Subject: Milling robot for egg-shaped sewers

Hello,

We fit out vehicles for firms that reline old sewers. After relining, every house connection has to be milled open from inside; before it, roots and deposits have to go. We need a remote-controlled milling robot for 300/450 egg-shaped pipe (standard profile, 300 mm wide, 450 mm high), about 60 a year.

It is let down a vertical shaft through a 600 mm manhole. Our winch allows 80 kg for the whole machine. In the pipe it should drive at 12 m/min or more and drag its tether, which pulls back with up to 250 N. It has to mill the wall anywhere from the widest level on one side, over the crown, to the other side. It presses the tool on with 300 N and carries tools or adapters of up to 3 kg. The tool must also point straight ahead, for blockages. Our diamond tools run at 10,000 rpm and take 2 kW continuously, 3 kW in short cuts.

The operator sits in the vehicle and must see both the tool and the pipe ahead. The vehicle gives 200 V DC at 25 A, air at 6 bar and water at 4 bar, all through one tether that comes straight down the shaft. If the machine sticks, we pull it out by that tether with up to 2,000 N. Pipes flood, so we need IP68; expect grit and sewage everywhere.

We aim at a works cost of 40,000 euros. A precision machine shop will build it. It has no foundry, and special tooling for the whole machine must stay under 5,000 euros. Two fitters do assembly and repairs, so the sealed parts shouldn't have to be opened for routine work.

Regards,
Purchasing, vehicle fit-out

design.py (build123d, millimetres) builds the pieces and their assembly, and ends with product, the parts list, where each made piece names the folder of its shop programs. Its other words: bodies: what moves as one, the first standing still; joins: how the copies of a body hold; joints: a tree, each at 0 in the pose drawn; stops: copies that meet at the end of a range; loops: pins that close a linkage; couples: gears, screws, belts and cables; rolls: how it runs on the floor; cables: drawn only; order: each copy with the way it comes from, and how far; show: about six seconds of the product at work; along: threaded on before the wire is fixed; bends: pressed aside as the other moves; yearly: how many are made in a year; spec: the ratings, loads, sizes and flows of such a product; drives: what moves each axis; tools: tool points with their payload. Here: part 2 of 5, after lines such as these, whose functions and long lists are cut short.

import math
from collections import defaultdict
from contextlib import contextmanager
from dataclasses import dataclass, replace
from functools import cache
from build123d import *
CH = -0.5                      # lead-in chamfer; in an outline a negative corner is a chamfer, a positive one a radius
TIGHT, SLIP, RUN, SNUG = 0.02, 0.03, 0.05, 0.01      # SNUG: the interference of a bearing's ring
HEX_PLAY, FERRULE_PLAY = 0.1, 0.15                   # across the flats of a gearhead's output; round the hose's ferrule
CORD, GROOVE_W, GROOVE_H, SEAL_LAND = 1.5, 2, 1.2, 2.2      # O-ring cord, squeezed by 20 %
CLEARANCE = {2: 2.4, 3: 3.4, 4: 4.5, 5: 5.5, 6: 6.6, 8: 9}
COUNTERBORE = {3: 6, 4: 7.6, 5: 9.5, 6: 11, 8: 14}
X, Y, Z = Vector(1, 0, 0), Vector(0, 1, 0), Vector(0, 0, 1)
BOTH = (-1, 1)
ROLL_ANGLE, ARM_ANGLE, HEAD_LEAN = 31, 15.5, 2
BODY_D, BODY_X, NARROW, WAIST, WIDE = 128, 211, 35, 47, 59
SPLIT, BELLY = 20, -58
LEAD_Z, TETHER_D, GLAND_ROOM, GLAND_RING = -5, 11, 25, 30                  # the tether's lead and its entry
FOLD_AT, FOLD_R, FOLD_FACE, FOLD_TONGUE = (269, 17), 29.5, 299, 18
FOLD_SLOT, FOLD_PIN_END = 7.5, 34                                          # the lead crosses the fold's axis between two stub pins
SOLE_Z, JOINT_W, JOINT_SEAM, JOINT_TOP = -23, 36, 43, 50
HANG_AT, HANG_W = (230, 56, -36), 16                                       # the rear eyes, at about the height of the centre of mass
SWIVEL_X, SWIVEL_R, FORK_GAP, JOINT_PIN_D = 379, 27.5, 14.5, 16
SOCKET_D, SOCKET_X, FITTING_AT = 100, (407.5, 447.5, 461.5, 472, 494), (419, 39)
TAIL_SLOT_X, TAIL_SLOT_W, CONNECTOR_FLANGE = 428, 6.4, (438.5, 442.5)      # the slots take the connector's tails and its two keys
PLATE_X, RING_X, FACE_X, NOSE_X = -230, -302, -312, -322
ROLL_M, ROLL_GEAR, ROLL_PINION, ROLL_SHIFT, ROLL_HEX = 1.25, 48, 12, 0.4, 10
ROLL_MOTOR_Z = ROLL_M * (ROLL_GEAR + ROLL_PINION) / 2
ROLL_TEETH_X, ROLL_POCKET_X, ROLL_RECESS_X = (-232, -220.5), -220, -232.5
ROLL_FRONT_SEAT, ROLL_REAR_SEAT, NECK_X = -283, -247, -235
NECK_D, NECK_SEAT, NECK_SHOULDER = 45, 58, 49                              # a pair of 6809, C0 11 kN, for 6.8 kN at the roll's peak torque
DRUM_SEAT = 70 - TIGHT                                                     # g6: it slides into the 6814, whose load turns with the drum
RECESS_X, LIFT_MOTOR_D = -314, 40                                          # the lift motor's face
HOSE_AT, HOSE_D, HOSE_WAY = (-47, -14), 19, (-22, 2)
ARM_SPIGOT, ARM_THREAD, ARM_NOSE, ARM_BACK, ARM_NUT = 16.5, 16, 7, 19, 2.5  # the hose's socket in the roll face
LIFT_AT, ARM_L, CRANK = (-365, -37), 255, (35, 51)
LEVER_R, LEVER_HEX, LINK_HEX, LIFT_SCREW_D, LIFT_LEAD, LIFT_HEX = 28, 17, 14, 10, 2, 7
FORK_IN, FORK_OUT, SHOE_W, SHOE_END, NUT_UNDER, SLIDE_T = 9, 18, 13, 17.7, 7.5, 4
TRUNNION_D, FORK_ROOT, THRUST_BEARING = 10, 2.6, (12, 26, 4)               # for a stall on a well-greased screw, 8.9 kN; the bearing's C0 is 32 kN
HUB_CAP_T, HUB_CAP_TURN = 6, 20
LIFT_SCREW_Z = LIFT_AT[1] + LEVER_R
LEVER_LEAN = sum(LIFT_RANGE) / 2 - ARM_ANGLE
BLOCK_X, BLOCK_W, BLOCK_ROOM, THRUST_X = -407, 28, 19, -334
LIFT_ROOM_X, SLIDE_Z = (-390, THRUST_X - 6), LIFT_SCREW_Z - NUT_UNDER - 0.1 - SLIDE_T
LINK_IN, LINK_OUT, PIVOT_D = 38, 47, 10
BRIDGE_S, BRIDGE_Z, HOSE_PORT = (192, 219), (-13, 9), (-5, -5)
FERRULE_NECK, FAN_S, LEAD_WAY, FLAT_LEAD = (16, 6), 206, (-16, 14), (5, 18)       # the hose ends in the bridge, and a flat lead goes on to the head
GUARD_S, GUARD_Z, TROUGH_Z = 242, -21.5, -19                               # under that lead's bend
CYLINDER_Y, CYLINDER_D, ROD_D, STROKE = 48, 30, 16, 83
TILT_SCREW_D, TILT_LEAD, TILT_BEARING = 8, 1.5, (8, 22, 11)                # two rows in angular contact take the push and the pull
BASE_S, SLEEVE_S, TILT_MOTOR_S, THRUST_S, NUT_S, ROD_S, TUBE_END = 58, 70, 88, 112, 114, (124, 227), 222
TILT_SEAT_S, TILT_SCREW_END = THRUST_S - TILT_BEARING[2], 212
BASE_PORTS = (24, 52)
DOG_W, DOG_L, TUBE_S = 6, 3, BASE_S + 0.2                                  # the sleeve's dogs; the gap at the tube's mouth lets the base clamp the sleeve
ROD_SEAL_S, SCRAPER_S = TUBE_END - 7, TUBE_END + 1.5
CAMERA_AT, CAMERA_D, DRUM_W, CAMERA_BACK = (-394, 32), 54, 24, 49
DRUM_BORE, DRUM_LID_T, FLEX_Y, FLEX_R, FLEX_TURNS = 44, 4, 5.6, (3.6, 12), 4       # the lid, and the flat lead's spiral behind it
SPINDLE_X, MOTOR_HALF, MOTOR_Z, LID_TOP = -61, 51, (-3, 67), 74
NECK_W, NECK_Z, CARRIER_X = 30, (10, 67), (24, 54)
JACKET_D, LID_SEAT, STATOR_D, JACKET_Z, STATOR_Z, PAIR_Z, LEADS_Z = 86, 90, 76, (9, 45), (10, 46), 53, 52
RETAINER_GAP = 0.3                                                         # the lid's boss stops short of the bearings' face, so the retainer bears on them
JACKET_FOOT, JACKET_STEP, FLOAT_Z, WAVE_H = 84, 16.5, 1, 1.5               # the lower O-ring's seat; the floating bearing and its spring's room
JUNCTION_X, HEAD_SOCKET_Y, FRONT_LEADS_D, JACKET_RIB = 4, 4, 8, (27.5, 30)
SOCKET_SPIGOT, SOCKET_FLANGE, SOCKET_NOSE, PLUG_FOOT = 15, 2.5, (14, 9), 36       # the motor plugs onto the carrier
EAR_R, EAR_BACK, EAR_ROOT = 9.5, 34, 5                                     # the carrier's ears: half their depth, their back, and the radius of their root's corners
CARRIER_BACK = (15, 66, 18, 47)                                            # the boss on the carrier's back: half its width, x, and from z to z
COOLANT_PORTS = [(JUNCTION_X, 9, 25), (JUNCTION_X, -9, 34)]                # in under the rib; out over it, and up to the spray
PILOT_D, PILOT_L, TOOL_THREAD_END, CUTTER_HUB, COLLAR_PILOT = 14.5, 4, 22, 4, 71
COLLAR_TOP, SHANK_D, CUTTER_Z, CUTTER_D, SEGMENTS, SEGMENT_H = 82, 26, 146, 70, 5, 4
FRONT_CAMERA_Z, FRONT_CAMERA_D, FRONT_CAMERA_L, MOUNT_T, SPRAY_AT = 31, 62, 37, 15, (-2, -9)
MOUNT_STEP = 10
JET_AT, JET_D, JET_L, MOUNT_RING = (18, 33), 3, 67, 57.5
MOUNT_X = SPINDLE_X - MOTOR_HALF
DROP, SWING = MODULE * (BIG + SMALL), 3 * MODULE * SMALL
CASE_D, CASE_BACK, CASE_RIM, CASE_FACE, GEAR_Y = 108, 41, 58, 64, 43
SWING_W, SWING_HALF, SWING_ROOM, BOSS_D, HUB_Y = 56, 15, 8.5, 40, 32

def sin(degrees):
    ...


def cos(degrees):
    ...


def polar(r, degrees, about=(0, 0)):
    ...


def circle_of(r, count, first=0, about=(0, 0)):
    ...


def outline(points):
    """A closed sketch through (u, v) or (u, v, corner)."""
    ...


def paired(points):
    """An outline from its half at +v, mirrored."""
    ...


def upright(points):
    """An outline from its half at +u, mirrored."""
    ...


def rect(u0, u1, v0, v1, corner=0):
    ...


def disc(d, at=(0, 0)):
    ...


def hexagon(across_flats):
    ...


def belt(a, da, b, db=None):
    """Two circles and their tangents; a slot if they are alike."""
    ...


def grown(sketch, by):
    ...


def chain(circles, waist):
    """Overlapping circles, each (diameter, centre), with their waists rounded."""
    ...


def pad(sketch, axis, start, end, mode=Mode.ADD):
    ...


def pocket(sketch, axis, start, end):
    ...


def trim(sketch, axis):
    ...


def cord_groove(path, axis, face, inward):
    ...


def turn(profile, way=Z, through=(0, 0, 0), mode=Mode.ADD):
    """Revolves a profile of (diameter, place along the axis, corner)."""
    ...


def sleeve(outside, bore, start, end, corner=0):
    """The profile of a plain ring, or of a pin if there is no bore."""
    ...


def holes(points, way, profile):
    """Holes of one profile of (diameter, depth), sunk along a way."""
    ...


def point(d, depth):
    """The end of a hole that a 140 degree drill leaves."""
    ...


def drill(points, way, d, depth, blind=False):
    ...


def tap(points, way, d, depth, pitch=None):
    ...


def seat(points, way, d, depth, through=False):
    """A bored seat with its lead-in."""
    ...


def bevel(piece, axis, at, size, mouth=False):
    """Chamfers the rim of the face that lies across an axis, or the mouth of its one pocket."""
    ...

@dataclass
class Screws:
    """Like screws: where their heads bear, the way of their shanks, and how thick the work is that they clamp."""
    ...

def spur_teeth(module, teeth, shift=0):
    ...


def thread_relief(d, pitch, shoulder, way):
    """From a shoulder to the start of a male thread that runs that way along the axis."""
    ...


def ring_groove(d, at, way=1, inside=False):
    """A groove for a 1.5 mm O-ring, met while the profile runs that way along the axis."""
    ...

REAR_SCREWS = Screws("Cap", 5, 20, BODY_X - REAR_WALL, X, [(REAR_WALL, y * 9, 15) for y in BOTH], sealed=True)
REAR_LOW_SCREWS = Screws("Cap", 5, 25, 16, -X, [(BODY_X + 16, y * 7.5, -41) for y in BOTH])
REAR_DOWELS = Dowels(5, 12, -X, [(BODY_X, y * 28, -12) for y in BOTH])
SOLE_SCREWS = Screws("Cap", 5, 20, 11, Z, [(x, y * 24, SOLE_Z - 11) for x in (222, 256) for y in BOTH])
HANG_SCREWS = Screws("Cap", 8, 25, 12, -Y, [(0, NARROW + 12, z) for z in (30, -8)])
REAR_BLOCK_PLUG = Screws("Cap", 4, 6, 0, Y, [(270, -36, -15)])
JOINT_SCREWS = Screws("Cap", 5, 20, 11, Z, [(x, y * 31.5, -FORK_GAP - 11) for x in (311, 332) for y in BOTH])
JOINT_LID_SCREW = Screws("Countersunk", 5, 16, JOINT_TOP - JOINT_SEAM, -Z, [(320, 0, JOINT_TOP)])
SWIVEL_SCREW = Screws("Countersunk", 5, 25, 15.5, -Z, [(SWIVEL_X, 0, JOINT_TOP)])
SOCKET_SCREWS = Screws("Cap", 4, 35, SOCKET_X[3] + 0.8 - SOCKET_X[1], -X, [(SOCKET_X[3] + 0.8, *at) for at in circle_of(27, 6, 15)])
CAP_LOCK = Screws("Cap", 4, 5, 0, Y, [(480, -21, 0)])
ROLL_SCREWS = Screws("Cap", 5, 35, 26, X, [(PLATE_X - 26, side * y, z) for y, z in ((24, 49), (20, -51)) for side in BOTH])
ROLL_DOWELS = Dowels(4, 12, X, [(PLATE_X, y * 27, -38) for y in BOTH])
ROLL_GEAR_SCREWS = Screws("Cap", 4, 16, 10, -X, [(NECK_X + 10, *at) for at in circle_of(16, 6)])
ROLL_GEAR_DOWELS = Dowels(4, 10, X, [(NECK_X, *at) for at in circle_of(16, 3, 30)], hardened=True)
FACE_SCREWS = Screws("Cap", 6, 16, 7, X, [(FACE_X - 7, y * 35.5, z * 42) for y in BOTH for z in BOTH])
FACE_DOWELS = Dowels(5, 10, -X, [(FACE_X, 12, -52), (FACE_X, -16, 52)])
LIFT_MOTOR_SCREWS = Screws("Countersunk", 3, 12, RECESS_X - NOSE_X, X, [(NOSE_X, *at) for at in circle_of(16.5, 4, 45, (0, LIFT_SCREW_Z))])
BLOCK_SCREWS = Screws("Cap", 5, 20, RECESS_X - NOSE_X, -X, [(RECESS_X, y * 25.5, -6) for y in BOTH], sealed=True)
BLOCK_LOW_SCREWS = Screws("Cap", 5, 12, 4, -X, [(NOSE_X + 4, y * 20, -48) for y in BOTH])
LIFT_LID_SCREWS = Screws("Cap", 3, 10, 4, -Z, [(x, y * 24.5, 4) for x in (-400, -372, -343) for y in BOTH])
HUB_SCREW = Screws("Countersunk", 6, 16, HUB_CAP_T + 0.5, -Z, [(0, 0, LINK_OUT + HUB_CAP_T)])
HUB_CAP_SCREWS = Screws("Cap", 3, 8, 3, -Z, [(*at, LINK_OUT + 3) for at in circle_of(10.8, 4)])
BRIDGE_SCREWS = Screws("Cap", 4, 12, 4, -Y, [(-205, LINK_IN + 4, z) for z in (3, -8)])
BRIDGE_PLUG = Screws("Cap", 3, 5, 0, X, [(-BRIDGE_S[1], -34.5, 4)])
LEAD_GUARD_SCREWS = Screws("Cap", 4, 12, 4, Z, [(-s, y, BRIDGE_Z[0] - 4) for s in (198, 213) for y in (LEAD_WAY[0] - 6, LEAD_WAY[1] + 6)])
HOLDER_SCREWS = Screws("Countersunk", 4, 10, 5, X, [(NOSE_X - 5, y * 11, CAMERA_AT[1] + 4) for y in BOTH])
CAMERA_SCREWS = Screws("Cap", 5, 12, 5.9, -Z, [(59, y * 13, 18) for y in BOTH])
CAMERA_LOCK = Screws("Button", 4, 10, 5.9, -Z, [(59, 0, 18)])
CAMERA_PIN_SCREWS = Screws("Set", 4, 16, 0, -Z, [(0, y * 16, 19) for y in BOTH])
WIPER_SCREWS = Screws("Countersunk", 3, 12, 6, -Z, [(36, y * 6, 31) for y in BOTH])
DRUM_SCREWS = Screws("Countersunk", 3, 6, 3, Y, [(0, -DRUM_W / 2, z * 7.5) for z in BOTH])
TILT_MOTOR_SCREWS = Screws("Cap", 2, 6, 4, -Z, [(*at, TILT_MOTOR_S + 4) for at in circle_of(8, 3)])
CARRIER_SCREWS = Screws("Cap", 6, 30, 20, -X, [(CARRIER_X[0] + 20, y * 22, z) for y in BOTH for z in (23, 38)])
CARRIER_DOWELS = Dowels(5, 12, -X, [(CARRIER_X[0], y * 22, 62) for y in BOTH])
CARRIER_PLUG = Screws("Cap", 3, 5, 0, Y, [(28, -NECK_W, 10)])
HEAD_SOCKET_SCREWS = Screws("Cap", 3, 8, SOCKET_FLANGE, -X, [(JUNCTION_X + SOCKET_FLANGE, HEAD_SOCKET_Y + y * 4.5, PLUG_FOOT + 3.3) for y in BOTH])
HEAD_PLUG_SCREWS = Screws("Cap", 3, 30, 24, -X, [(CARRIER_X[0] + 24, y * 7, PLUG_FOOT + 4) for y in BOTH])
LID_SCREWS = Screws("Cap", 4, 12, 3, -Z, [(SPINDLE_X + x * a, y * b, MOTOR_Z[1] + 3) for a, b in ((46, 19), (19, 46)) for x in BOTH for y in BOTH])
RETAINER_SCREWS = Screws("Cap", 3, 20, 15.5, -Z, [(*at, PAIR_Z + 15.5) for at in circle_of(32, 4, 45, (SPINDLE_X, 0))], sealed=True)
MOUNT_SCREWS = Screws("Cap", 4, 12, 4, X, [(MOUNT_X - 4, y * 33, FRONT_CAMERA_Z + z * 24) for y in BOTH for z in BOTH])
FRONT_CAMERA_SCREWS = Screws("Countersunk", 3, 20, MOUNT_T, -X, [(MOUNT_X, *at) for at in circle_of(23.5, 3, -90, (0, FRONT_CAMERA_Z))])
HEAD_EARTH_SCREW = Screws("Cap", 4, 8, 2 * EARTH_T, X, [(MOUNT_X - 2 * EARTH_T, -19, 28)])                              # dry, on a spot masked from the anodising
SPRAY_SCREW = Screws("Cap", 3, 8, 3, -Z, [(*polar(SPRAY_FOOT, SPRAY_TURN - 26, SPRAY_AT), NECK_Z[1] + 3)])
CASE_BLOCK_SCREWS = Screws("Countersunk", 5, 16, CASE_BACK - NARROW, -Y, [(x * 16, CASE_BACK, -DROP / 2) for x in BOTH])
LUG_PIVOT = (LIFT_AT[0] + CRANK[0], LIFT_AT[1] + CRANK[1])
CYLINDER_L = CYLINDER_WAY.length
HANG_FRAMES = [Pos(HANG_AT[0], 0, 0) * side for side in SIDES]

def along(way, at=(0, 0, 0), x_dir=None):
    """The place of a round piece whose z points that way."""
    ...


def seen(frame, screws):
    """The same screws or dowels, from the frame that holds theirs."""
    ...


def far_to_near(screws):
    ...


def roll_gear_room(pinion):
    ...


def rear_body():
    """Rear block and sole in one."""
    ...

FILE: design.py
def make_rear_block():
    with BuildPart() as block:
        rear_body()
        trim(rect(BODY_X, FOLD_FACE, SOLE_Z, JOINT_TOP), Y)
        pocket(rect(FOLD_AT[0] - 28, FOLD_FACE + 10, -FOLD_TONGUE - 0.2, FOLD_TONGUE + 0.2), Z, SOLE_Z, JOINT_TOP)
        for start, top in ((10, 8), (19, 20)):                                         # way of the lead
            pocket(rect(BODY_X + start, FOLD_AT[0], -10.5, 10.5, 7.5), Z, SOLE_Z, top)
        drill([(BODY_X, 0, LEAD_Z)], X, 20, 20)                                        # M20x1.5 for the gland
        cord_groove(disc(GLAND_RING, (0, LEAD_Z)), X, BODY_X, 1)
        pocket(disc(22, FOLD_AT), Y, FOLD_PIN_END, 50)                                 # both pins go in from the far side
        seat([(FOLD_AT[0], FOLD_PIN_END, FOLD_AT[1])], -Y, JOINT_PIN_D + 2, FOLD_PIN_END)
        drill([(FOLD_AT[0], 0, FOLD_AT[1])], -Y, JOINT_PIN_D - 2 * TIGHT, FOLD_PIN_END)      # the pin carries the lead-in
        drill(REAR_BLOCK_PLUG.points, -Y, COUNTERBORE[4], 15)
        REAR_BLOCK_PLUG.tap()
        for frame in HANG_FRAMES:
            seen(frame, HANG_SCREWS).tap()
        drill([(217, -NARROW, 28)], Y, 3, 5, blind=True)
        SOLE_SCREWS.tap()
        REAR_SCREWS.tap()
        REAR_DOWELS.press()
    return block.part


def make_rear_sole():
    with BuildPart() as sole:
        rear_body()
        trim(rect(BODY_X, FOLD_FACE, BELLY, SOLE_Z), Y)
        pocket(rect(BODY_X + REAR_LOW_SCREWS.grip, FOLD_FACE + 10, -17, 17, 5), Z, BELLY, -35.5)       # for the screws and their driver
        SOLE_SCREWS.clear(sunk=30)
        REAR_LOW_SCREWS.clear()
    return sole.part


def make_hanging_eye():
    """A shackle with an 8 mm pin pulls its lug to the rear, so the machine hangs nose down."""
    _, y, z = HANG_AT
    root = NARROW + HANG_SCREWS.grip
    with BuildPart() as eye:
        pad(outline([(NARROW, z - 5), (y + 8, z - 5, 3), (y + 8, z + 5, 3), (root, z + 5, 4), (root, 40, 3), (NARROW, 40)]), X, -HANG_W / 2, HANG_W / 2)
        drill([(0, y, z + 5)], -Z, 9, 10)
        HANG_SCREWS.clear()
    return eye.part


def joint_plan():
    tip, flank_y = SWIVEL_X + SWIVEL_R, SWIVEL_R * sin(22.5) / cos(22.5)
    return paired([(FOLD_FACE, JOINT_W, 6), (tip + flank_y - JOINT_W, JOINT_W, 14), (tip, flank_y, SWIVEL_R)])


def make_joint_block():
    with BuildPart() as block:
        pad(joint_plan(), Z, -FORK_GAP, JOINT_SEAM)
        pad(outline([(FOLD_FACE, FOLD_AT[1] - 26), (FOLD_FACE, FOLD_AT[1] + 26), (FOLD_AT[0] - 26, FOLD_AT[1] + 26, 26),
                     (FOLD_AT[0] - 26, FOLD_AT[1] - 26, 26)]), Y, -FOLD_TONGUE, FOLD_TONGUE)
        pocket(paired([(SWIVEL_X - SWIVEL_R - 1, 26), (338, JOINT_W + 1), (420, JOINT_W + 1)]), Z, -FORK_GAP, FORK_GAP)
        pocket(rect(FOLD_AT[0] - 40, FOLD_FACE, -FOLD_SLOT, FOLD_SLOT, 7.2), Z, -FORK_GAP, JOINT_TOP)      # way of the lead
        pocket(rect(FOLD_AT[0], FOLD_FACE + 20, -FOLD_SLOT, FOLD_SLOT), Z, -FORK_GAP, 30)
        pocket(rect(FOLD_FACE + 6, 336, -14, 14, 10), Z, -FORK_GAP, 30)
        pocket(rect(FOLD_FACE + 6, SWIVEL_X, -14, 14, 10), Z, -FORK_GAP, FORK_GAP)
        seat([(FOLD_AT[0], -FOLD_TONGUE, FOLD_AT[1])], Y, JOINT_PIN_D + 2, 2 * FOLD_TONGUE, through=True)
        seat([(SWIVEL_X, 0, FORK_GAP)], Z, JOINT_PIN_D, 20)
        SWIVEL_SCREW.clear()
        JOINT_LID_SCREW.tap_through(JOINT_SEAM - 30)
        JOINT_SCREWS.tap()
    return block.part


def make_joint_lid():
    with BuildPart() as lid:
        pad(joint_plan(), Z, JOINT_SEAM, JOINT_TOP)
        bevel(lid, Z, JOINT_TOP, 3)
        SWIVEL_SCREW.clear()
        JOINT_LID_SCREW.clear()
    return lid.part


def make_joint_sole():
    with BuildPart() as sole:
        pad(joint_plan(), Z, -47, -FORK_GAP)
        trim(upright([(JOINT_W + 1, -FORK_GAP), (JOINT_W + 1, -31), (16, -47)]), X)
        pocket(outline([(FOLD_FACE, -37), (FOLD_FACE, -47), (360, -47)]), Y, -JOINT_W, JOINT_W)
        pocket([belt((x, y), 9.5, (x, 2 * y)) for x, y, _ in JOINT_SCREWS.points], Z, -47, JOINT_SCREWS.points[0][2])
        JOINT_SCREWS.clear()
        seat([(SWIVEL_X, 0, -FORK_GAP)], -Z, JOINT_PIN_D - 2 * TIGHT, 20)
    return sole.part


def make_fold_pin():
    step, tight, top = FOLD_TONGUE + 0.5, JOINT_PIN_D + 2 + 2 * TIGHT, FOLD_PIN_END + 3
    with BuildPart() as pin:
        turn([(0, FOLD_SLOT + 0.5), (JOINT_PIN_D, FOLD_SLOT + 0.5, -1), (JOINT_PIN_D, step), (tight, step, CH), (tight, FOLD_PIN_END), (21, FOLD_PIN_END), (21, top, CH), (0, top)])
        tap([(0, 0, top)], -Z, 6, 10)                                                  # for a puller
    return pin.part


def make_swivel_pin():
    with BuildPart() as pin:
        turn(sleeve(JOINT_PIN_D, 0, 0, 26, CH))
        tap([(0, 0, 26)], -Z, 5, 11)
    return pin.part


def make_socket_housing():
    front, back = SOCKET_X[:2]
    nose, half, way, shoulder = SWIVEL_X - 27, FORK_GAP - 0.2, TETHER_D + 2, CONNECTOR_FLANGE[0]
    with BuildPart() as socket:
        turn([(way, front), (72, front), (SOCKET_D, front + 15), (SOCKET_D, back, CH), (40, back, CH), (40, shoulder), (32, shoulder), (32, front + 14), (way, front + 14)], X)
        pad(paired([(front, 27), (nose, 27, 27)]), Z, -half, half)
        pocket(rect(nose - 10, SWIVEL_X - 11, -way / 2, way / 2, 5.5), Y, -30, 30)     # the lead swings here
        pocket(rect(-16, 16, -way / 2, way / 2, 5.5), X, nose, SWIVEL_X + 6)
        drill([(front, 0, 0)], -X, way, front - nose)
        for side in BOTH:
            seat([(SWIVEL_X, 0, side * half)], -Z * side, JOINT_PIN_D + 2, 6.3)
            x, y = FITTING_AT[0], side * FITTING_AT[1]
            pocket(belt((x, y), 13, (x, side * 60)), Z, 4, SOCKET_D)
            tap([(x, y, 4)], -Z, 5, 5.5)
            pocket(belt((0, 0), TAIL_SLOT_W, (y, 0)) + disc(9, (y, 0)), X, TAIL_SLOT_X, back)
            holes([(TAIL_SLOT_X, y, 0)], -X, [(5, 0), (5, 5), (4.2, 5), *point(4.2, TAIL_SLOT_X - x)])
        SOCKET_SCREWS.tap()
    return socket.part


def make_socket_ring():
    """Its spigot takes the tether's pull from the connector's flange."""
    front, back = SOCKET_X[1:3]
    with BuildPart() as ring:
        turn([(32.1, CONNECTOR_FLANGE[1], CH), (40 - RUN, CONNECTOR_FLANGE[1], CH), (40 - RUN, front), (SOCKET_D, front, CH), (SOCKET_D, back, CH), (32.1, back, CH)], X)
        pocket([disc(CLEARANCE[4], at[1:]) for at in SOCKET_SCREWS.points], X, front, back)
    return ring.part


def make_bumper_ring():
    front, back = SOCKET_X[2:4]
    with BuildPart() as ring:
        turn([(32.2, front, CH), (SOCKET_D, front, CH), (SOCKET_D, back, -2), (32.2, back, CH)], X)
        pocket([disc(6.1, at[1:]) for at in SOCKET_SCREWS.points], X, front, back)     # for the sleeves that the screws clamp
    return ring.part


def make_socket_cap():
    front, back = SOCKET_X[3:]
    with BuildPart() as cap:
        turn([(32, front, CH), (44, front, CH), (44, back - 8), (58, back - 5), (58, back, -1.5), (0, back), (0, back - 5), (30.5, back - 5),
              (30.5, back - 8), (32, back - 8)], X)
        drill([Vector(at) + Y * 0.5 for at in CAP_LOCK.points], -Y, 8, 3)              # the head stays free, the tip locks
        CAP_LOCK.tap_through(6)
    return cap.part


# ================================================================ roll module
def make_roll_housing():
    front = RING_X + 0.5
    with BuildPart() as housing:
        turn([(90 - SNUG, front, -1), (BODY_D, front, CH), (BODY_D, PLATE_X, -0.3), (NECK_SEAT - SNUG, PLATE_X), (NECK_SEAT - SNUG, ROLL_REAR_SEAT), (54, ROLL_REAR_SEAT),
              (54, ROLL_REAR_SEAT - 3), (60, ROLL_REAR_SEAT - 3), (60, -260), (72, -260), (72, -281), (84, -281), (84, ROLL_FRONT_SEAT), (90 - SNUG, ROLL_FRONT_SEAT)], X)
        for side in BOTH:                                                              # room for the wheels of round pipe
            pocket(outline([(PLATE_X, side * NARROW), (-252, side * NARROW, 14), (-260, side * 66), (PLATE_X, side * 66)]), Z, -BODY_D, BODY_D)
        pocket(roll_gear_room(22), X, ROLL_RECESS_X, PLATE_X)
        seat([(ROLL_RECESS_X, 0, 0)], -X, NECK_SEAT - SNUG, 1)
        seat([(ROLL_RECESS_X, 0, ROLL_MOTOR_Z)], -X, 12, 10.5)
        ROLL_SCREWS.clear(sunk=50)
        ROLL_DOWELS.press()
    return housing.part


def face_seal_path():
    path = (disc(86) + grown(hose_way(), SEAL_LAND)).face()
    return path.fillet_2d(3, [v for v in path.vertices() if abs(math.hypot(v.X, v.Y) - 43) < 0.01 and v.X < 0])


def hose_way():
    return belt(HOSE_WAY, 22, HOSE_AT, ARM_BACK + 0.4)

def make_roll_drum():
    with BuildPart() as drum:
        turn([(80, FACE_X), (BODY_D, FACE_X, CH), (BODY_D, RING_X, CH), (75, RING_X), (75, ROLL_FRONT_SEAT - 10, CH), (DRUM_SEAT, ROLL_FRONT_SEAT - 10),
              (DRUM_SEAT, -262, -1), (58, -262), (58, ROLL_REAR_SEAT - 4, CH), (NECK_SHOULDER, ROLL_REAR_SEAT - 4), (NECK_SHOULDER, ROLL_REAR_SEAT, -0.3), (NECK_D + SNUG, ROLL_REAR_SEAT),
              (NECK_D + SNUG, NECK_X, CH), (22, NECK_X, CH), (22, -246, -1), (38, -246), (38, -254, -2), (51, -254), (51, -266), (60, -266), (60, -298)], X)
        pocket(hose_way(), X, FACE_X, FACE_X + 8)
        cord_groove(face_seal_path(), X, FACE_X, 1)
        pocket([disc(9, tuple(at)[1:]) for at in seen(Rot(-ROLL_ANGLE, 0, 0), ROLL_SCREWS).points], X, FACE_X, RING_X)    # for the driver
        FACE_SCREWS.tap_through(RING_X - FACE_X)
        FACE_DOWELS.press()
        ROLL_GEAR_SCREWS.tap()
        ROLL_GEAR_DOWELS.press()
    return drum.part


def make_roll_gear():
    with BuildPart() as gear:
        pad(spur_teeth(ROLL_M, ROLL_GEAR, -ROLL_SHIFT), X, *ROLL_TEETH_X)
        turn([(0, NECK_X), (NECK_D, NECK_X, CH), (NECK_D, NECK_X + 2), (NECK_SHOULDER - 1, NECK_X + 2), (NECK_SHOULDER - 1, ROLL_TEETH_X[0]), (0, ROLL_TEETH_X[0])], X)
        seat([(NECK_X, 0, 0)], X, 22, ROLL_TEETH_X[1] - NECK_X, through=True)
        ROLL_GEAR_SCREWS.clear(sunk=6)
        ROLL_GEAR_DOWELS.slip()
    return gear.part


def make_roll_pinion():
    """It runs in a bush on each side of its teeth, so the gearhead gives it only torque."""
    front, back = ROLL_TEETH_X
    with BuildPart() as pinion:
        pad(spur_teeth(ROLL_M, ROLL_PINION, ROLL_SHIFT), Z, -back, -front)
        turn([(0, BODY_X - 13), (11.2, BODY_X - 13, -0.8), (11.2, BODY_X + 2.5), (12, BODY_X + 2.5, -0.4), (12, -back), (10, -back), (10, 10 - front, CH), (0, 10 - front)])
        pocket(disc(13) - hexagon(ROLL_HEX - HEX_PLAY), Z, BODY_X - 13, BODY_X + 2.5)
    return pinion.part


CYLINDER_LEADS = [(y * 25.5, 6.3) for y in BOTH]
CAMERA_LEAD = (28.5, 15)
PORT_D, BASE_LEAD_S = 6, 19                            # of sockets, grommets and lead outlets
OUTLET_H, OUTLET_NOSE, OUTLET_SPIGOT, OUTLET_RISE = 4.4, 7, 3.4, 20    # a cylinder's lead leaves forward, 20 degrees over its axis
NOZZLE_PORTS = [(y * 27.7, 24) for y in BOTH]


def make_roll_face():
    x, z = LUG_PIVOT
    with BuildPart() as face:
        turn([(0, NOSE_X), (BODY_D, NOSE_X, -1), (BODY_D, FACE_X, CH), (64, FACE_X, CH), (64, RECESS_X), (0, RECESS_X)], X)
        for side in BOTH:
            pocket(rect(side * 32.7, side * 70, z - 16, z + 16, 4), X, NOSE_X, NOSE_X + 5)
            pad(outline([(NOSE_X + 5, z - 10), (NOSE_X + 5, z + 10), (x - 10, z + 10, 10), (x - 10, z - 10, 10)]), Y, side * (CYLINDER_Y - 5), side * (CYLINDER_Y + 5))
            seat([(x, side * (CYLINDER_Y + 5), z)], -Y * side, 10, 10)
        pocket(grown(hose_way(), 0.5), X, RECESS_X, FACE_X)
        seat([(RECESS_X, 0, LIFT_SCREW_Z)], -X, 22, 1.5)
        drill([(NOSE_X, 0, LIFT_SCREW_Z)], X, THRUST_BEARING[0] + 1, RECESS_X - NOSE_X)
        seat([(RECESS_X, *HOSE_AT)], -X, ARM_SPIGOT, RECESS_X - NOSE_X)
        drill([(NOSE_X, *at) for at in (*CYLINDER_LEADS, CAMERA_LEAD, *NOZZLE_PORTS)], X, PORT_D, FACE_X - NOSE_X)      # M6x0.75 for the leads' sockets
        FACE_SCREWS.clear(sunk=3)
        FACE_DOWELS.slip()
        LIFT_MOTOR_SCREWS.clear()
        BLOCK_SCREWS.clear()
        BLOCK_LOW_SCREWS.clear(sunk=6)
        HOLDER_SCREWS.tap()
    return face.part


# ================================================================ lift drive and arm
def lift_room():
    return rect(*LIFT_ROOM_X, -BLOCK_ROOM, BLOCK_ROOM, 3.2)


def lift_seal_path():
    return grown(lift_room(), 1.8)


def block_seal_path():
    return rect(-16.5, 16.5, LIFT_SCREW_Z - 16.5, LIFT_SCREW_Z + 16.5, 5)


def make_lift_housing():
    x, z = LIFT_AT
    with BuildPart() as housing:
        pad(outline([(NOSE_X, BELLY), (NOSE_X, 0), (BLOCK_X, 0), (BLOCK_X, BELLY, 28)]), Y, -BLOCK_W, BLOCK_W)
        pad(upright([(19, 0), (19, LIFT_SCREW_Z + 19, -3)]), X, THRUST_X - 1.5, NOSE_X)
        pad(rect(THRUST_X - 5, NOSE_X, -12, 0), Y, -BLOCK_W - 3, BLOCK_W + 3)          # ears for the upper screws
        pocket(lift_room(), Z, SLIDE_Z, 0)
        pocket([rect(*LIFT_ROOM_X, side * 7, side * BLOCK_ROOM, 3.2) for side in BOTH], Z, z + 7, 0)       # the fork's prongs swing here
        pocket(rect(x - 22.5, x + 22.5, -BLOCK_ROOM, BLOCK_ROOM, 5.5), Z, z - 17, 0)
        cord_groove(lift_seal_path(), Z, 0, -1)
        cord_groove(block_seal_path(), X, NOSE_X, -1)
        seat([(x, -BLOCK_W, z)], Y, 24, 2 * BLOCK_W, through=True)
        seat([(NOSE_X, 0, LIFT_SCREW_Z)], -X, THRUST_BEARING[1] + RUN, NOSE_X - THRUST_X)
        seat([(THRUST_X, 0, LIFT_SCREW_Z)], -X, 14, THRUST_X - LIFT_ROOM_X[1])
        for screws in (BLOCK_SCREWS, BLOCK_LOW_SCREWS, LIFT_LID_SCREWS):
            screws.tap()
    return housing.part


def make_lift_lid():
    with BuildPart() as lid:
        pad(rect(BLOCK_X, THRUST_X - 2.3, -BLOCK_W, BLOCK_W, 2), Z, 0, LIFT_LID_SCREWS.grip)
        LIFT_LID_SCREWS.clear()
    return lid.part


def make_lift_bush():
    press = 2 * TIGHT
    bore = 20 + RUN + press                                                            # it closes to a running fit as the bush is pressed in
    with BuildPart() as bush:
        turn([(bore, BLOCK_ROOM, CH), (24 + press, BLOCK_ROOM, CH), (24 + press, BLOCK_W), (30, BLOCK_W), (30, BLOCK_W + 2), (bore, BLOCK_W + 2, CH)])
    return bush.part


def make_lift_shaft():
    step, end = BLOCK_W + 2.2, HUB_SCREW.mouths[0].Z
    with BuildPart() as shaft:
        turn([(0, 0.5), (19.4, 0.5, -1.5), (19.4, BLOCK_ROOM), (20, BLOCK_ROOM), *ring_groove(20, 26), (20, step, CH), (16, step), (16, end, -1.2), (0, end)])
        pocket(disc(21) - hexagon(LEVER_HEX + 2 * TIGHT), Z, 0, BLOCK_ROOM)            # both are pressed, so the arm has no play here
        pocket(disc(21) - hexagon(LINK_HEX + 2 * TIGHT), Z, step, end)
        HUB_SCREW.tap()
    return shaft.part


def make_lift_lever():
    with BuildPart() as lever:
        pad(disc(30), Y, 0.2 - BLOCK_ROOM, BLOCK_ROOM - 0.2)
        pad(upright([(12, 0), (12.2, 11, 8), (16.4, 20.5, 5), (9.3, 35.7, 1)]), Y, -FORK_OUT, FORK_OUT)
        pocket(rect(-20, 20, 11.5, 40), Y, -FORK_IN, FORK_IN)
        pocket(rect(-SHOE_W / 2, SHOE_W / 2, LEVER_R - SHOE_W / 2 - 0.3, 45, FORK_ROOT), Y, -FORK_OUT, FORK_OUT)
        pocket(hexagon(LEVER_HEX), Y, -BLOCK_ROOM, BLOCK_ROOM)
    return lever.part


def make_lift_nut():
    """It runs between the lid and the slide, which take the fork's side force off the screw."""
    with BuildPart() as nut:
        pad(rect(-10, 10, -NUT_UNDER, -LIFT_SCREW_Z - 0.1, 1), Y, 0.15 - FORK_IN, FORK_IN - 0.15)
        turn(sleeve(TRUNNION_D - SLIP, 0, -SHOE_END, SHOE_END, CH), Y)
        drill([(-10, 0, 0)], X, LIFT_SCREW_D, 20)                                      # Tr10x2
    return nut.part


def make_lift_shoe():
    half = (SHOE_W - RUN - SLIP) / 2
    with BuildPart() as shoe:
        pad(rect(-half, half, -half, half, FORK_ROOT), Z, FORK_IN, SHOE_END)
        seat([(0, 0, FORK_IN)], Z, TRUNNION_D, SHOE_END - FORK_IN, through=True)
    return shoe.part


def make_lift_slide():
    with BuildPart() as slide:
        pad(rect(LIFT_ROOM_X[0] + 0.3, LIFT_ROOM_X[1] - 0.3, 0.4 - FORK_IN, FORK_IN - 0.4, 1), Z, 0, SLIDE_T)
    return slide.part


LIFT_SCREW_X = (-389.5, LIFT_ROOM_X[1], NOSE_X + 6.5)                                  # tip, journal and end


def make_lift_screw():
    """Its flange runs between two thrust bearings, which the housing and the roll face back."""
    (tip, journal, end), (bore, outside, width) = LIFT_SCREW_X, THRUST_BEARING
    fore, aft = THRUST_X + width, NOSE_X - width - RUN
    with BuildPart() as screw:                                                         # Tr10x2
        turn([(0, tip), (LIFT_SCREW_D, tip, -1.2), *thread_relief(LIFT_SCREW_D, LIFT_LEAD, journal, -1)[::-1], (bore, journal, CH), (bore, fore), (outside - 1, fore, -0.3),
              (outside - 1, aft, -0.3), (bore, aft), (bore, end, CH), (0, end)], X)
        drill([(end, 0, 0)], -X, LIFT_HEX - 0.2, 15, blind=True)
        pocket(hexagon(LIFT_HEX + HEX_PLAY), X, end - 13, end)                         # the motor's shaft drives in it
    return screw.part


def hub_frame(side):
    return along(Y * side, x_dir=(cos(HUB_CAP_TURN), 0, sin(HUB_CAP_TURN)))


def make_hub_cap():
    face = LINK_OUT + HUB_CAP_T
    with BuildPart() as cap:
        turn([(0, LINK_OUT), (30, LINK_OUT), (30, face, CH), (0, face)])
        HUB_SCREW.clear()
        HUB_CAP_SCREWS.clear(sunk=3)
        drill([(*polar(11, angle), face) for angle in (-45, 45, 135)], -Z, 2.5, 3, blind=True)
        pocket(belt(polar(9, 225), 2.2, polar(17, 225)), Z, face - 3, face)            # slit
    return cap.part


def make_link_far():
    with BuildPart() as link:
        pad(outline([(0, 13), (-228, 9.5, 10), (-ARM_L, 8), (-ARM_L, -8), (-238, -8, 20), (-224, -16, 20), (0, -13)]), Y, LINK_IN, LINK_OUT)
        pad(disc(21, (-ARM_L, 0)), Y, LINK_IN, LINK_OUT)
        pad(disc(30), Y, BLOCK_W + 2.2, LINK_OUT)
        fillet([e for e in link.edges().filter_by(Axis.Y) if 6 < abs(e.center().Z) < 14 and min(abs(e.center().X + 7.4), abs(e.center().X + ARM_L - 6.5)) < 1.5], 6)
        pocket(Rot(0, 0, LEVER_LEAN + ARM_ANGLE) * hexagon(LINK_HEX), Y, BLOCK_W, LINK_OUT)
        seen(hub_frame(1), HUB_CAP_SCREWS).tap()
        seat([(-ARM_L, LINK_OUT, 0)], -Y, PIVOT_D + 2, LINK_OUT - LINK_IN, through=True)
        BRIDGE_SCREWS.clear(sunk=5)
    return link.part


def make_link_near():
    with BuildPart() as link:
        add(make_link_far())
        mirror(about=Plane.XZ, mode=Mode.REPLACE)
    return link.part


def make_arm_bridge():
    """The hose's ferrule is laid in from below, and the guard shuts it in."""
    (rear, front), (bottom, top), (neck, wall) = BRIDGE_S, BRIDGE_Z, FERRULE_NECK
    with BuildPart() as bridge:
        pad(rect(-front, -rear, bottom, top, 2), Y, -LINK_IN, LINK_IN)
        pocket(belt(HOSE_PORT, neck + 2 * FERRULE_PLAY, (HOSE_PORT[0], 2 * bottom)), X, -rear - wall - 2, -rear)
        pocket(rect(-front - 10, -rear - wall, LEAD_WAY[0] - 0.1, LEAD_WAY[1] + 0.1, 4.2), Z, bottom, HOSE_PORT[1] + neck / 2 + FERRULE_PLAY)
        BRIDGE_SCREWS.tap()
        far_to_near(BRIDGE_SCREWS).tap()
        LEAD_GUARD_SCREWS.tap()
        BRIDGE_PLUG.tap()
    return bridge.part


def make_lead_guard():
    """A skid under the bridge; the slack of the head's lead and coolant tube lies in its trough."""
    (near, far), top = LEAD_WAY, BRIDGE_Z[0]
    with BuildPart() as guard:
        pad(rect(-GUARD_S, -BRIDGE_S[0], near - 12, far + 12, 5), Z, GUARD_Z, top)
        bevel(guard, Z, GUARD_Z, 1.5)
        pocket(rect(2.5 - GUARD_S, -FAN_S, near, far, 3.2), Z, TROUGH_Z, top)
        pocket(rect(-GUARD_S, 10 - GUARD_S, near - 12, far + 12), Z, TROUGH_Z + 2, top)        # the front lip is low: the lead bends up over it
        LEAD_GUARD_SCREWS.clear(sunk=6)
    return guard.part


def make_pivot_pin():
    end = LINK_OUT + 0.2
    with BuildPart() as pin:
        turn(sleeve(PIVOT_D - SLIP, 0, -end, end, CH))
        for side in BOTH:
            tap([(0, 0, side * end)], -Z * side, 5, 10)
    return pin.part


PIVOT_SCREW = Screws("Countersunk", 5, 12, 4, -Z, [(0, 0, LINK_OUT + 4.2)])


def make_pivot_cap():
    with BuildPart() as cap:
        turn([(0, LINK_OUT + 0.2), (22, LINK_OUT + 0.2, CH), (22, LINK_OUT + 4.2, -1), (0, LINK_OUT + 4.2)])
        PIVOT_SCREW.clear()
    return cap.part


# ================================================================ tilt cylinder: z along it from the rear pivot, y outward
def make_cylinder_base():
    with BuildPart() as base:
        turn([(0, -13), (CYLINDER_D, -13), (CYLINDER_D, BASE_S, -0.3), (27 - 2 * GROOVE_H, BASE_S), (27 - 2 * GROOVE_H, BASE_S + GROOVE_W), (27, BASE_S + GROOVE_W),
              (27, SLEEVE_S, CH), (22.25, SLEEVE_S, -0.3), (22.25, 14.5), (0, 14.5)])
        trim(belt((0, 0), 25, (0, 80), 50), Y)
        pocket(rect(-20, 20, -13, 12), Y, -5.2, 5.2)
        pocket(rect(-20, 20, -DOG_W / 2, DOG_W / 2), Z, SLEEVE_S - DOG_L, SLEEVE_S)
        holes([(0, 15, 0)], -Y, [(13.5, -1), (13.5, 4.2), (8 + SLIP, 4.2), (8 + SLIP, 20.2), (6, 20.2), (6, 31)])      # for an ISO 7379 shoulder screw
        drill([(0, 15, s) for s in BASE_PORTS], -Y, 8, 6)                              # M8x1
        drill([(0, -15, BASE_LEAD_S)], Y, PORT_D, 6)                                   # the outlet of the motor's lead is bonded in here
    return base.part


def make_cylinder_tube():
    with BuildPart() as tube:
        turn([(27.1, BASE_S + GROOVE_W), (27.1, TUBE_S, -0.3), (CYLINDER_D, TUBE_S, -0.3), (CYLINDER_D, TUBE_END, CH), (23, TUBE_END, -0.3), (23, TUBE_END - GROOVE_W),
              (22, TUBE_END - GROOVE_W), (22, TUBE_END - 12), (21, TUBE_END - 12), (21, TUBE_END - 16), (20, TUBE_END - 16), (20, THRUST_S), (25, THRUST_S), (25, SLEEVE_S + 3),
              (26, SLEEVE_S + 3), (26, SLEEVE_S + 0.5), (27, SLEEVE_S + 0.5), (27, BASE_S + GROOVE_W)])      # both mouths are plain, for O-rings
        pocket([rect(side * 14, side * 16, 78, 204) for side in BOTH], Y, -15, 15)     # spanner flats
    return tube.part


def make_motor_sleeve():
    """Two dogs take the motor's reaction into the base, which its pivot keeps from turning."""
    floor, tip, half = TILT_MOTOR_S + 4, SLEEVE_S - DOG_L + 0.3, (DOG_W - RUN) / 2
    with BuildPart() as holder:
        turn([(22.1, tip, -0.3), (25 - RUN, tip, -0.3), (25 - RUN, THRUST_S, -0.3), (22 - SNUG, THRUST_S, -0.3), (22 - SNUG, TILT_SEAT_S), (20.5, TILT_SEAT_S), (20.5, floor),
              (10, floor), (10, TILT_MOTOR_S), (22.1, TILT_MOTOR_S)])
        pocket([rect(-15, 15, side * half, side * 15) for side in BOTH], Z, tip, SLEEVE_S)
        TILT_MOTOR_SCREWS.clear()
    return holder.part


def make_tilt_screw():
    with BuildPart() as screw:                                                         # Tr8x1.5
        turn([(0, 96), (8, 96, CH), (8, THRUST_S), (12, THRUST_S), (12, NUT_S), *thread_relief(TILT_SCREW_D, TILT_LEAD, NUT_S, 1), (TILT_SCREW_D, TILT_SCREW_END, -1), (0, TILT_SCREW_END)])
        pocket(rect(-5, 5, -1, 1), Z, 96, 99.5)
    return screw.part


def make_tilt_nut():
    with BuildPart() as nut:
        turn([(TILT_SCREW_D, NUT_S), (19.9, NUT_S, CH), (19.9, ROD_S[0], CH), *thread_relief(12, 1, ROD_S[0], 1), (12, ROD_S[0] + 8, CH), (TILT_SCREW_D, ROD_S[0] + 8)])
    return nut.part


def make_cylinder_rod():
    rear, front = ROD_S
    with BuildPart() as rod:
        turn([(12, rear, -0.3), (ROD_D - 2 * RUN, rear, CH), (ROD_D - 2 * RUN, front, CH), (12, front, -0.3), (12, front - 14), (11, front - 14), (11, rear + 10), (12, rear + 10)])
    return rod.part


def make_cylinder_gland():
    inner = ROD_S[0] + STROKE
    with BuildPart() as gland:
        turn([(ROD_D, inner, -0.3), (20, inner, -0.3), (20, TUBE_END - 10), (22, TUBE_END - 10, CH), *thread_relief(22, 1, TUBE_END, -1)[::-1], (28, TUBE_END), (28, SCRAPER_S + 3, -1),
              (22, SCRAPER_S + 3, -0.3), (22, SCRAPER_S), (ROD_D, SCRAPER_S, -0.3), *ring_groove(ROD_D, ROD_SEAL_S, -1, inside=True)])
    return gland.part


def make_rod_eye():
    shoulder, inner, outer = ROD_S[1] + 6, NECK_W + 0.2 - CYLINDER_Y, LINK_OUT - CYLINDER_Y
    with BuildPart() as eye:
        pad(upright([(13, shoulder), (13, CYLINDER_L + 13, 13)]), Y, inner, 9)
        pocket(rect(-20, 20, CYLINDER_L - 13, CYLINDER_L + 20), Y, outer, 9)
        turn([(0, shoulder), *thread_relief(12, 1, shoulder, -1), (12, shoulder - 17, CH), (0, shoulder - 17)])
        seat([(0, outer, CYLINDER_L)], -Y, PIVOT_D + 2, outer - inner, through=True)
    return eye.part


# ================================================================ work camera, about the axis of its drum
TENON = (19, 12)
NOZZLE_AT, NOZZLE_SEAT, NOZZLE_PORT, NOZZLE_DIP = (23.5, 28), (14, 22), (1.5, 1.5), 4


def make_camera_holder():
    x, z = CAMERA_AT
    with BuildPart() as holder:
        pad(rect(-24, 24, z - 20, z + 18, 3), X, x + CAMERA_BACK, NOSE_X)
        pocket(rect(-TENON[0] - 0.1, TENON[0] + 0.1, z - TENON[1] - 0.1, z + TENON[1] + 0.1, 4), X, x + CAMERA_BACK, NOSE_X - HOLDER_SCREWS.grip)
        HOLDER_SCREWS.clear()
        for screws in (CAMERA_SCREWS, CAMERA_LOCK):
            seen(Pos(x, 0, z), screws).clear()
    return holder.part


def make_camera_body():
    r, gap = CAMERA_D / 2, DRUM_W / 2 + 0.2
    with BuildPart() as body:
        turn([(0, -r), (CAMERA_D, -r, r), (CAMERA_D, CAMERA_BACK, -1), (0, CAMERA_BACK)], X)
        pad(rect(-TENON[0], TENON[0], -TENON[1], TENON[1], 4.5), X, CAMERA_BACK, CAMERA_BACK + 17)
        pocket(rect(-r - 1, r + 0.6, -gap, gap), Z, -r, r)
        pocket(rect(r, 43, -r, r), Z, r - 2, r)
        drill([(0, -r, 0)], Y, 6 + SLIP, CAMERA_D)
        pocket(belt((0, 0), 7, (r + 9, 0), 4), Y, r - 3.5, r)                            # way of the lead
        WIPER_SCREWS.tap()
        drill(CAMERA_PIN_SCREWS.points, Z, 5, 10)
        CAMERA_PIN_SCREWS.tap_through(CAMERA_PIN_SCREWS.points[0][2])
        for screws, deep in ((CAMERA_SCREWS, 7.5), (CAMERA_LOCK, 5.5)):
            tap([(x, y, TENON[1]) for x, y, _ in screws.points], -Z, screws.d, deep)
    return body.part


LAMPS, LAMP_D, LAMP_SEAT = [(y * 5.5, z * 10) for y in BOTH for z in BOTH], 5, -20.8


def pin_seal(side):
    """The bore through a 3 mm wall of the drum, with its O-ring's seat on the outside."""
    return [(d, side * (DRUM_W / 2 - deep)) for d, deep in ((6 + RUN, 3), (6 + RUN, 1.7), (6 + 2 * GROOVE_H, 1.7), (6 + 2 * GROOVE_H, 0))]


def make_camera_drum():
    half = DRUM_W / 2
    with BuildPart() as drum:
        turn([*pin_seal(-1), (CAMERA_D, -half, CH), (CAMERA_D, half, CH), (DRUM_BORE, half, CH), (DRUM_BORE, half - DRUM_LID_T), (DRUM_BORE - 2, half - DRUM_LID_T), (DRUM_BORE - 2, 3 - half)], Y)
        pocket(disc(12), X, -CAMERA_D, -24.5)
        pocket(disc(8), X, -CAMERA_D, -19)
        pocket([disc(LAMP_D, at) for at in LAMPS], X, -CAMERA_D, LAMP_SEAT)
        pocket([disc(2, at) for at in LAMPS], X, LAMP_SEAT, -15)
        DRUM_SCREWS.clear()
    return drum.part


def make_drum_lid():
    """Pressed in on its O-ring; with the hollow pin out, a hook through its bore draws it."""
    outside, face = DRUM_BORE + TIGHT, DRUM_W / 2
    with BuildPart() as lid:
        turn([(6 + RUN, face - DRUM_LID_T), *pin_seal(1)[1:], (outside, face), *ring_groove(outside, face - DRUM_LID_T / 2, -1), (outside, face - DRUM_LID_T, -0.3)], Y)
    return lid.part


def make_camera_pin():
    with BuildPart() as pin:
        turn(sleeve(6, 0, 4, 20, -0.3))
        pocket(rect(2.4, 4, -4, 4), Z, 4, 9)
    return pin.part


def make_hollow_pin():
    """The camera's lead is bonded into it and comes out of its slit as a flat one; the two are one spare part."""
    with BuildPart() as pin:
        turn(sleeve(6, 3.2, FLEX_Y - 2.3, 23, -0.3))
        pocket(belt((0, 0), 1.6, (0, FLEX_Y + 1.6)), X, 0, 4)
    return pin.part


def make_wiper_plate():
    (y, z), (mouth, floor) = NOZZLE_AT, NOZZLE_SEAT
    with BuildPart() as plate:
        pad(paired([(3, 15, 2), (mouth, 15), (mouth, y), (42, y)]), Z, 27.5, 31)
        pad(rect(29, 42, -10, 10), Z, 25, 27.5)
        pad([rect(mouth, 42, side * (y - 4.5), side * (y + 4.5)) for side in BOTH], Z, z - 4.5, z + 4.5)
        seat([(mouth, side * y, z) for side in BOTH], X, 6 + 2 * RUN, floor - mouth)
        holes([(42, side * y, z) for side in BOTH], -X, [(5, 0), (5, 5.5), (4.2, 5.5), (4.2, 42 - floor)])
        drill([(*at, 31) for at in ((15, 0), (20, -8))], -Z, 4, 3.5)
        WIPER_SCREWS.clear()
    return plate.part


def make_camera_nozzle():
    """Its tip is closed; the side port blows along x, across the window that is turned up to the wiper."""
    with BuildPart() as nozzle:
        turn([(0, -3), (4.4, -3), (6, 0), (6, NOZZLE_SEAT[1], -0.3), (0, NOZZLE_SEAT[1])])
        drill([(0, 0, NOZZLE_SEAT[1])], -Z, 3.5, NOZZLE_SEAT[1], blind=True)
        drill([(3, 0, NOZZLE_PORT[1])], -X, NOZZLE_PORT[0], 2)
    return nozzle.part


# ================================================================ head, about its lower pivot
def make_head_carrier():
    front, back = CARRIER_X
    with BuildPart() as carrier:
        pad(outline([(-EAR_R, -EAR_R, EAR_R), (EAR_BACK, -EAR_R, 10), (EAR_BACK, 15, EAR_ROOT), (back, 15, 2), (back, NECK_Z[1], 3), (front, NECK_Z[1], -1.5),
                     (front, EAR_R, EAR_ROOT), (-EAR_R, EAR_R, EAR_R)]), Y, -NECK_W, NECK_W)
        pad(disc(2 * EAR_R), Y, 0.2 - LINK_IN, LINK_IN - 0.2)
        pad(rect(back - 1, CARRIER_BACK[1], -CARRIER_BACK[0], CARRIER_BACK[0]), Z, *CARRIER_BACK[2:])
        fillet(carrier.edges().filter_by(Axis.Z).group_by(Axis.X)[-1], 5)
        pocket(rect(-15, 40, *LEAD_WAY, 4), Z, -10, 15)                                # way of the leads
        seat([(0, 0.2 - LINK_IN, 0)], Y, PIVOT_D, 2 * LINK_IN - 0.4, through=True)
        seat([(CRANK[0], -NECK_W, CRANK[1])], Y, PIVOT_D, 2 * NECK_W, through=True)
        CARRIER_SCREWS.clear(sunk=10)
        HEAD_PLUG_SCREWS.clear(sunk=20)
        CARRIER_DOWELS.press()
        CARRIER_PLUG.tap()
    return carrier.part


def motor_plan():
    return paired([(SPINDLE_X + MOTOR_HALF, MOTOR_HALF, -15), (MOUNT_X, MOTOR_HALF, -3)])

def make_motor_housing():
    bottom, top = MOTOR_Z
    back = SPINDLE_X + MOTOR_HALF
    with BuildPart() as housing:
        pad(motor_plan(), Z, bottom, top)
        bevel(housing, Z, bottom, 2)
        pad(paired([(back, NECK_W), (CARRIER_X[0], NECK_W, -1.5)]), Z, NECK_Z[0], top)
        pocket(outline([(CARRIER_X[0] - EAR_ROOT, NECK_Z[0]), (CARRIER_X[0], NECK_Z[0]), (CARRIER_X[0], NECK_Z[0] + EAR_ROOT)]), Y, -NECK_W, NECK_W)      # clears the root of the carrier's ears
        seat([(SPINDLE_X, 0, top)], -Z, LID_SEAT, top - JACKET_Z[1] - 0.5)             # wider, so that the jacket's O-rings pass the leads' holes
        seat([(SPINDLE_X, 0, JACKET_Z[1] + 0.5)], -Z, JACKET_D, JACKET_Z[1] + 0.5 - JACKET_STEP)
        seat([(SPINDLE_X, 0, JACKET_STEP)], -Z, JACKET_FOOT, JACKET_STEP - JACKET_Z[0])        # narrower, so that the lower O-ring passes the coolant's ports free
        seat([(SPINDLE_X, 0, JACKET_Z[0])], -Z, 28 + SNUG, JACKET_Z[0] - FLOAT_Z + WAVE_H)     # the bearing slides in it
        pocket(rect(-14.5, 14.5, NECK_Z[0] - 10, 62.5, 5), X, JUNCTION_X, CARRIER_X[0])        # junction room
        seat([(JUNCTION_X, HEAD_SOCKET_Y, LEADS_Z)], -X, SOCKET_SPIGOT, 9)
        drill([(JUNCTION_X, HEAD_SOCKET_Y, LEADS_Z)], -X, 12, 25)
        holes([(MOUNT_X, *JET_AT)], X, [(JET_D + 2 * GROOVE_H, 0), (JET_D + 2 * GROOVE_H, GROOVE_W), (JET_D + RUN, GROOVE_W), (JET_D + RUN, 15)])
        holes(COOLANT_PORTS, -X, [(5, 0), (5, 5.5), (4.2, 5.5), (4.2, 25)])
        drill([(MOUNT_X, 0, LEADS_Z)], X, FRONT_LEADS_D, 10)
        holes([(*SPRAY_AT, top)], -Z, [(5, 0), (5, 6), (4.2, 6), *point(4.2, top - COOLANT_PORTS[1][2] - 1.5)])
        for screws in (LID_SCREWS, MOUNT_SCREWS, CARRIER_SCREWS, SPRAY_SCREW, HEAD_EARTH_SCREW, HEAD_SOCKET_SCREWS):
            screws.tap()
        CARRIER_DOWELS.slip()
    return housing.part


def make_water_jacket():
    """The coolant runs forward under the rib, crosses it at the flat, and comes back over it."""
    (bottom, top), outside, root = JACKET_Z, JACKET_D - RUN - 0.07, JACKET_D - 6      # shrinking it on swells it by 0.07
    foot = outside - JACKET_D + JACKET_FOOT
    channels = [corner for d, a, b in ((foot, bottom + 7, JACKET_RIB[0]), (outside, JACKET_RIB[1], top - 7)) for corner in ((d, a), (root, a), (root, b), (outside, b))]
    with BuildPart() as jacket:                                                        # shrunk onto the stator
        turn([(STATOR_D - 4 * TIGHT, bottom, CH), (foot, bottom, -1), *ring_groove(foot, bottom + 4), *channels, *ring_groove(outside, top - 4),
              (outside, top, CH), (STATOR_D - 4 * TIGHT, top, CH)])
        pocket(rect(-JACKET_D, -root / 2 - 0.5, -25, 25), Z, *JACKET_RIB)
    return jacket.part


def make_motor_lid():
    under, boss, about = MOTOR_Z[1], PAIR_Z + RETAINER_GAP, (SPINDLE_X, 0)
    with BuildPart() as lid:
        pad(motor_plan(), Z, under, LID_TOP)
        bevel(lid, Z, LID_TOP, 4)
        turn([(0, boss), (74, boss, CH), (74, under - 6), (LID_SEAT - RUN, under - 6, -1), *ring_groove(LID_SEAT - RUN, under - 3), (LID_SEAT - RUN, under), (0, under)], Z, (*about, 0))
        seat([(*about, boss)], Z, 30 + SNUG, under - boss)                             # the pair slides in, and the retainer clamps it
        seat([(*about, LID_TOP)], -Z, 32, 5)
        drill([(*about, LID_TOP)], -Z, 27, LID_TOP - under)
        for angle in range(45, 360, 90):                                               # dirt pockets round the retainer's screws
            sector = outline([about, polar(60, angle - 22, about), polar(60, angle + 22, about)])
            arc = (sector & (disc(78, about) - disc(51, about))).face()
            pocket(arc.fillet_2d(2.6, arc.vertices()), Z, LID_TOP - 2.5, LID_TOP)
        RETAINER_SCREWS.clear(sunk=4)
        LID_SCREWS.clear(sunk=5)
    return lid.part


def make_bearing_retainer():
    with BuildPart() as retainer:
        pad(disc(74, (SPINDLE_X, 0)) - disc(26, (SPINDLE_X, 0)), Z, PAIR_Z - 4, PAIR_Z)
        RETAINER_SCREWS.tap_through(4)
    return retainer.part


def make_spindle():
    with BuildPart() as spindle:                                                       # tool thread M14x1.5
        turn([(0, FLOAT_Z), (12 + SNUG, FLOAT_Z, CH), (12 + SNUG, FLOAT_Z + 8), (16, FLOAT_Z + 8), (16, 12), (20 + 2 * TIGHT, 12, CH), (20 + 2 * TIGHT, 41), (24, 41), (24, 45, CH), (21, 45), (21, PAIR_Z), (17 + SNUG, PAIR_Z), (17 + SNUG, COLLAR_PILOT, -0.3),
              *thread_relief(16, 1, COLLAR_PILOT, 1), (16, COLLAR_TOP - 1, CH), (PILOT_D - TIGHT, COLLAR_TOP - 1), (PILOT_D - TIGHT, COLLAR_TOP + PILOT_L, CH),
              *thread_relief(14, 1.5, COLLAR_TOP + PILOT_L, 1), (14, COLLAR_TOP + TOOL_THREAD_END, -1), (0, COLLAR_TOP + TOOL_THREAD_END)])
    return spindle.part


def make_slinger_collar():
    """Centred on the bearings' seat; the track of the seal is hardened and ground."""
    with BuildPart() as collar:
        turn([(16, COLLAR_PILOT + 0.5), (17 + SLIP, COLLAR_PILOT + 0.5), (17 + SLIP, MOTOR_Z[1], -0.3), (22, MOTOR_Z[1], -0.6), (22, LID_TOP + 0.5), (36, LID_TOP + 0.5, CH), (36, COLLAR_TOP - 4), (SHANK_D + 1, COLLAR_TOP), (16, COLLAR_TOP, CH)])
        pocket([rect(side * 16, side * 19, -12, 12) for side in BOTH], Z, LID_TOP, COLLAR_TOP)      # to hold the spindle while a tool is changed
    return collar.part


def make_tool_shank():
    shoulder, tip, deep = CUTTER_Z - CUTTER_HUB, CUTTER_Z + 11, TOOL_THREAD_END + 3
    with BuildPart() as shank:
        turn([(0, COLLAR_TOP), (SHANK_D, COLLAR_TOP, CH), (SHANK_D, shoulder, CH), *thread_relief(12, 1.5, shoulder, 1), (12, tip, -1), (0, tip)])
        tap([(0, 0, COLLAR_TOP)], Z, 14, deep, 1.5)
        seat([(0, 0, COLLAR_TOP)], Z, PILOT_D, PILOT_L + 1)
        pocket([rect(side * 11, side * 15, COLLAR_TOP + 20, COLLAR_TOP + 38) for side in BOTH], Y, -15, 15)
    return shank.part


def cutter_section(over=0):
    """The mushroom body, or the height of its diamond segments."""
    return [(12, -CUTTER_HUB, CH), (SHANK_D, -CUTTER_HUB, CH), (SHANK_D, 0), (CUTTER_D - SEGMENT_H + over, 0, CH), (CUTTER_D - SEGMENT_H + over, 4.5 + over, CH), (44, 9.5 + over, 30), (18, 11.5 + over), (12, 11.5 + over, CH)]


def make_cutter():
    with BuildPart() as cutter:
        turn(cutter_section())
    return cutter.part


def make_camera_mount():
    z = FRONT_CAMERA_Z
    with BuildPart() as mount:
        pad(upright([(44, z - 31, -4), (44, z + 35, 2)]), X, MOUNT_X - MOUNT_STEP, MOUNT_X)
        pad(upright([(36, z - 31, -8), (36, z + 33, -3)]), X, MOUNT_X - MOUNT_T, MOUNT_X - MOUNT_STEP)
        pocket([belt((y, up), COUNTERBORE[4] + 0.6, (2 * y, up)) for _, y, up in MOUNT_SCREWS.points], X, MOUNT_X - MOUNT_T, MOUNT_X - MOUNT_STEP)
        pocket([belt((side * 33.5, z + up), 3.2, (side * 50, z + up)) for side in BOTH for up in (-13, -7, 7, 13)], X, MOUNT_X - MOUNT_T, MOUNT_X - 5)       # cooling fins
        drill([(MOUNT_X - MOUNT_STEP - 2.5, -11, z + 33)], -Z, 2.5, 2.5, blind=True)
        pocket(outline([(3, z + 33, 5), (-32, z - 7, 5.5), (8, z - 12, 6)]), X, MOUNT_X - MOUNT_T, MOUNT_X)     # for the leads and the earth screw
        drill([(MOUNT_X, *JET_AT)], -X, JET_D + 0.2, MOUNT_T)
        cord_groove(disc(MOUNT_RING, (0, z)), X, MOUNT_X, -1)
        cord_groove(disc(MOUNT_RING, (0, z)), X, MOUNT_X - MOUNT_T, 1)
        MOUNT_SCREWS.clear(sunk=MOUNT_T)
        FRONT_CAMERA_SCREWS.clear()
    return mount.part


FRONT_LAMPS = circle_of(15, 6, 30)
FRONT_CAMERA = along(-X, (MOUNT_X - MOUNT_T, 0, FRONT_CAMERA_Z))


def make_front_camera_body():
    d, length = FRONT_CAMERA_D, FRONT_CAMERA_L
    with BuildPart() as body:
        fins = [corner for z in (4, 8, 12, 16) for corner in ((d, z - 1), (d - 5, z - 1), (d - 5, z + 1), (d, z + 1))]
        turn([(41, 0, CH), (d, 0, CH), *fins, (d, 19), (d - 2, 19), (d - 2, length - 10), (d - 16, length, 2), (16, length), (16, length - 2), (12, length - 2),
              (12, length - 8), (41, length - 8)])
        drill([(*at, length) for at in FRONT_LAMPS], -Z, LAMP_D, 3.5)
        drill([(*at, length) for at in FRONT_LAMPS], -Z, 2, 8)
        drill([(JET_AT[0], FRONT_CAMERA_Z - JET_AT[1], length)], -Z, JET_D + RUN, 8)
        seen(FRONT_CAMERA.inverse(), FRONT_CAMERA_SCREWS).tap()
    return body.part


# ================================================================ undercarriage: a drop case of the far side, about its axle
def case_plan(d=CASE_D):
    return belt((0, 0), d, (0, -DROP))


def gear_room(big):
    return disc(big) + disc(48, (0, -DROP / 2)) + disc(big, (0, -DROP))


def back_seal_path():
    """Round the screws of the case block."""
    (x0, _, z), (x1, _, _) = CASE_BLOCK_SCREWS.points
    return belt((x0, z), 16, (x1, z))


def swing_seal_path():
    return chain([(SWING_W - 5, (k * SWING / 3, 0)) for k in range(4)], 4)
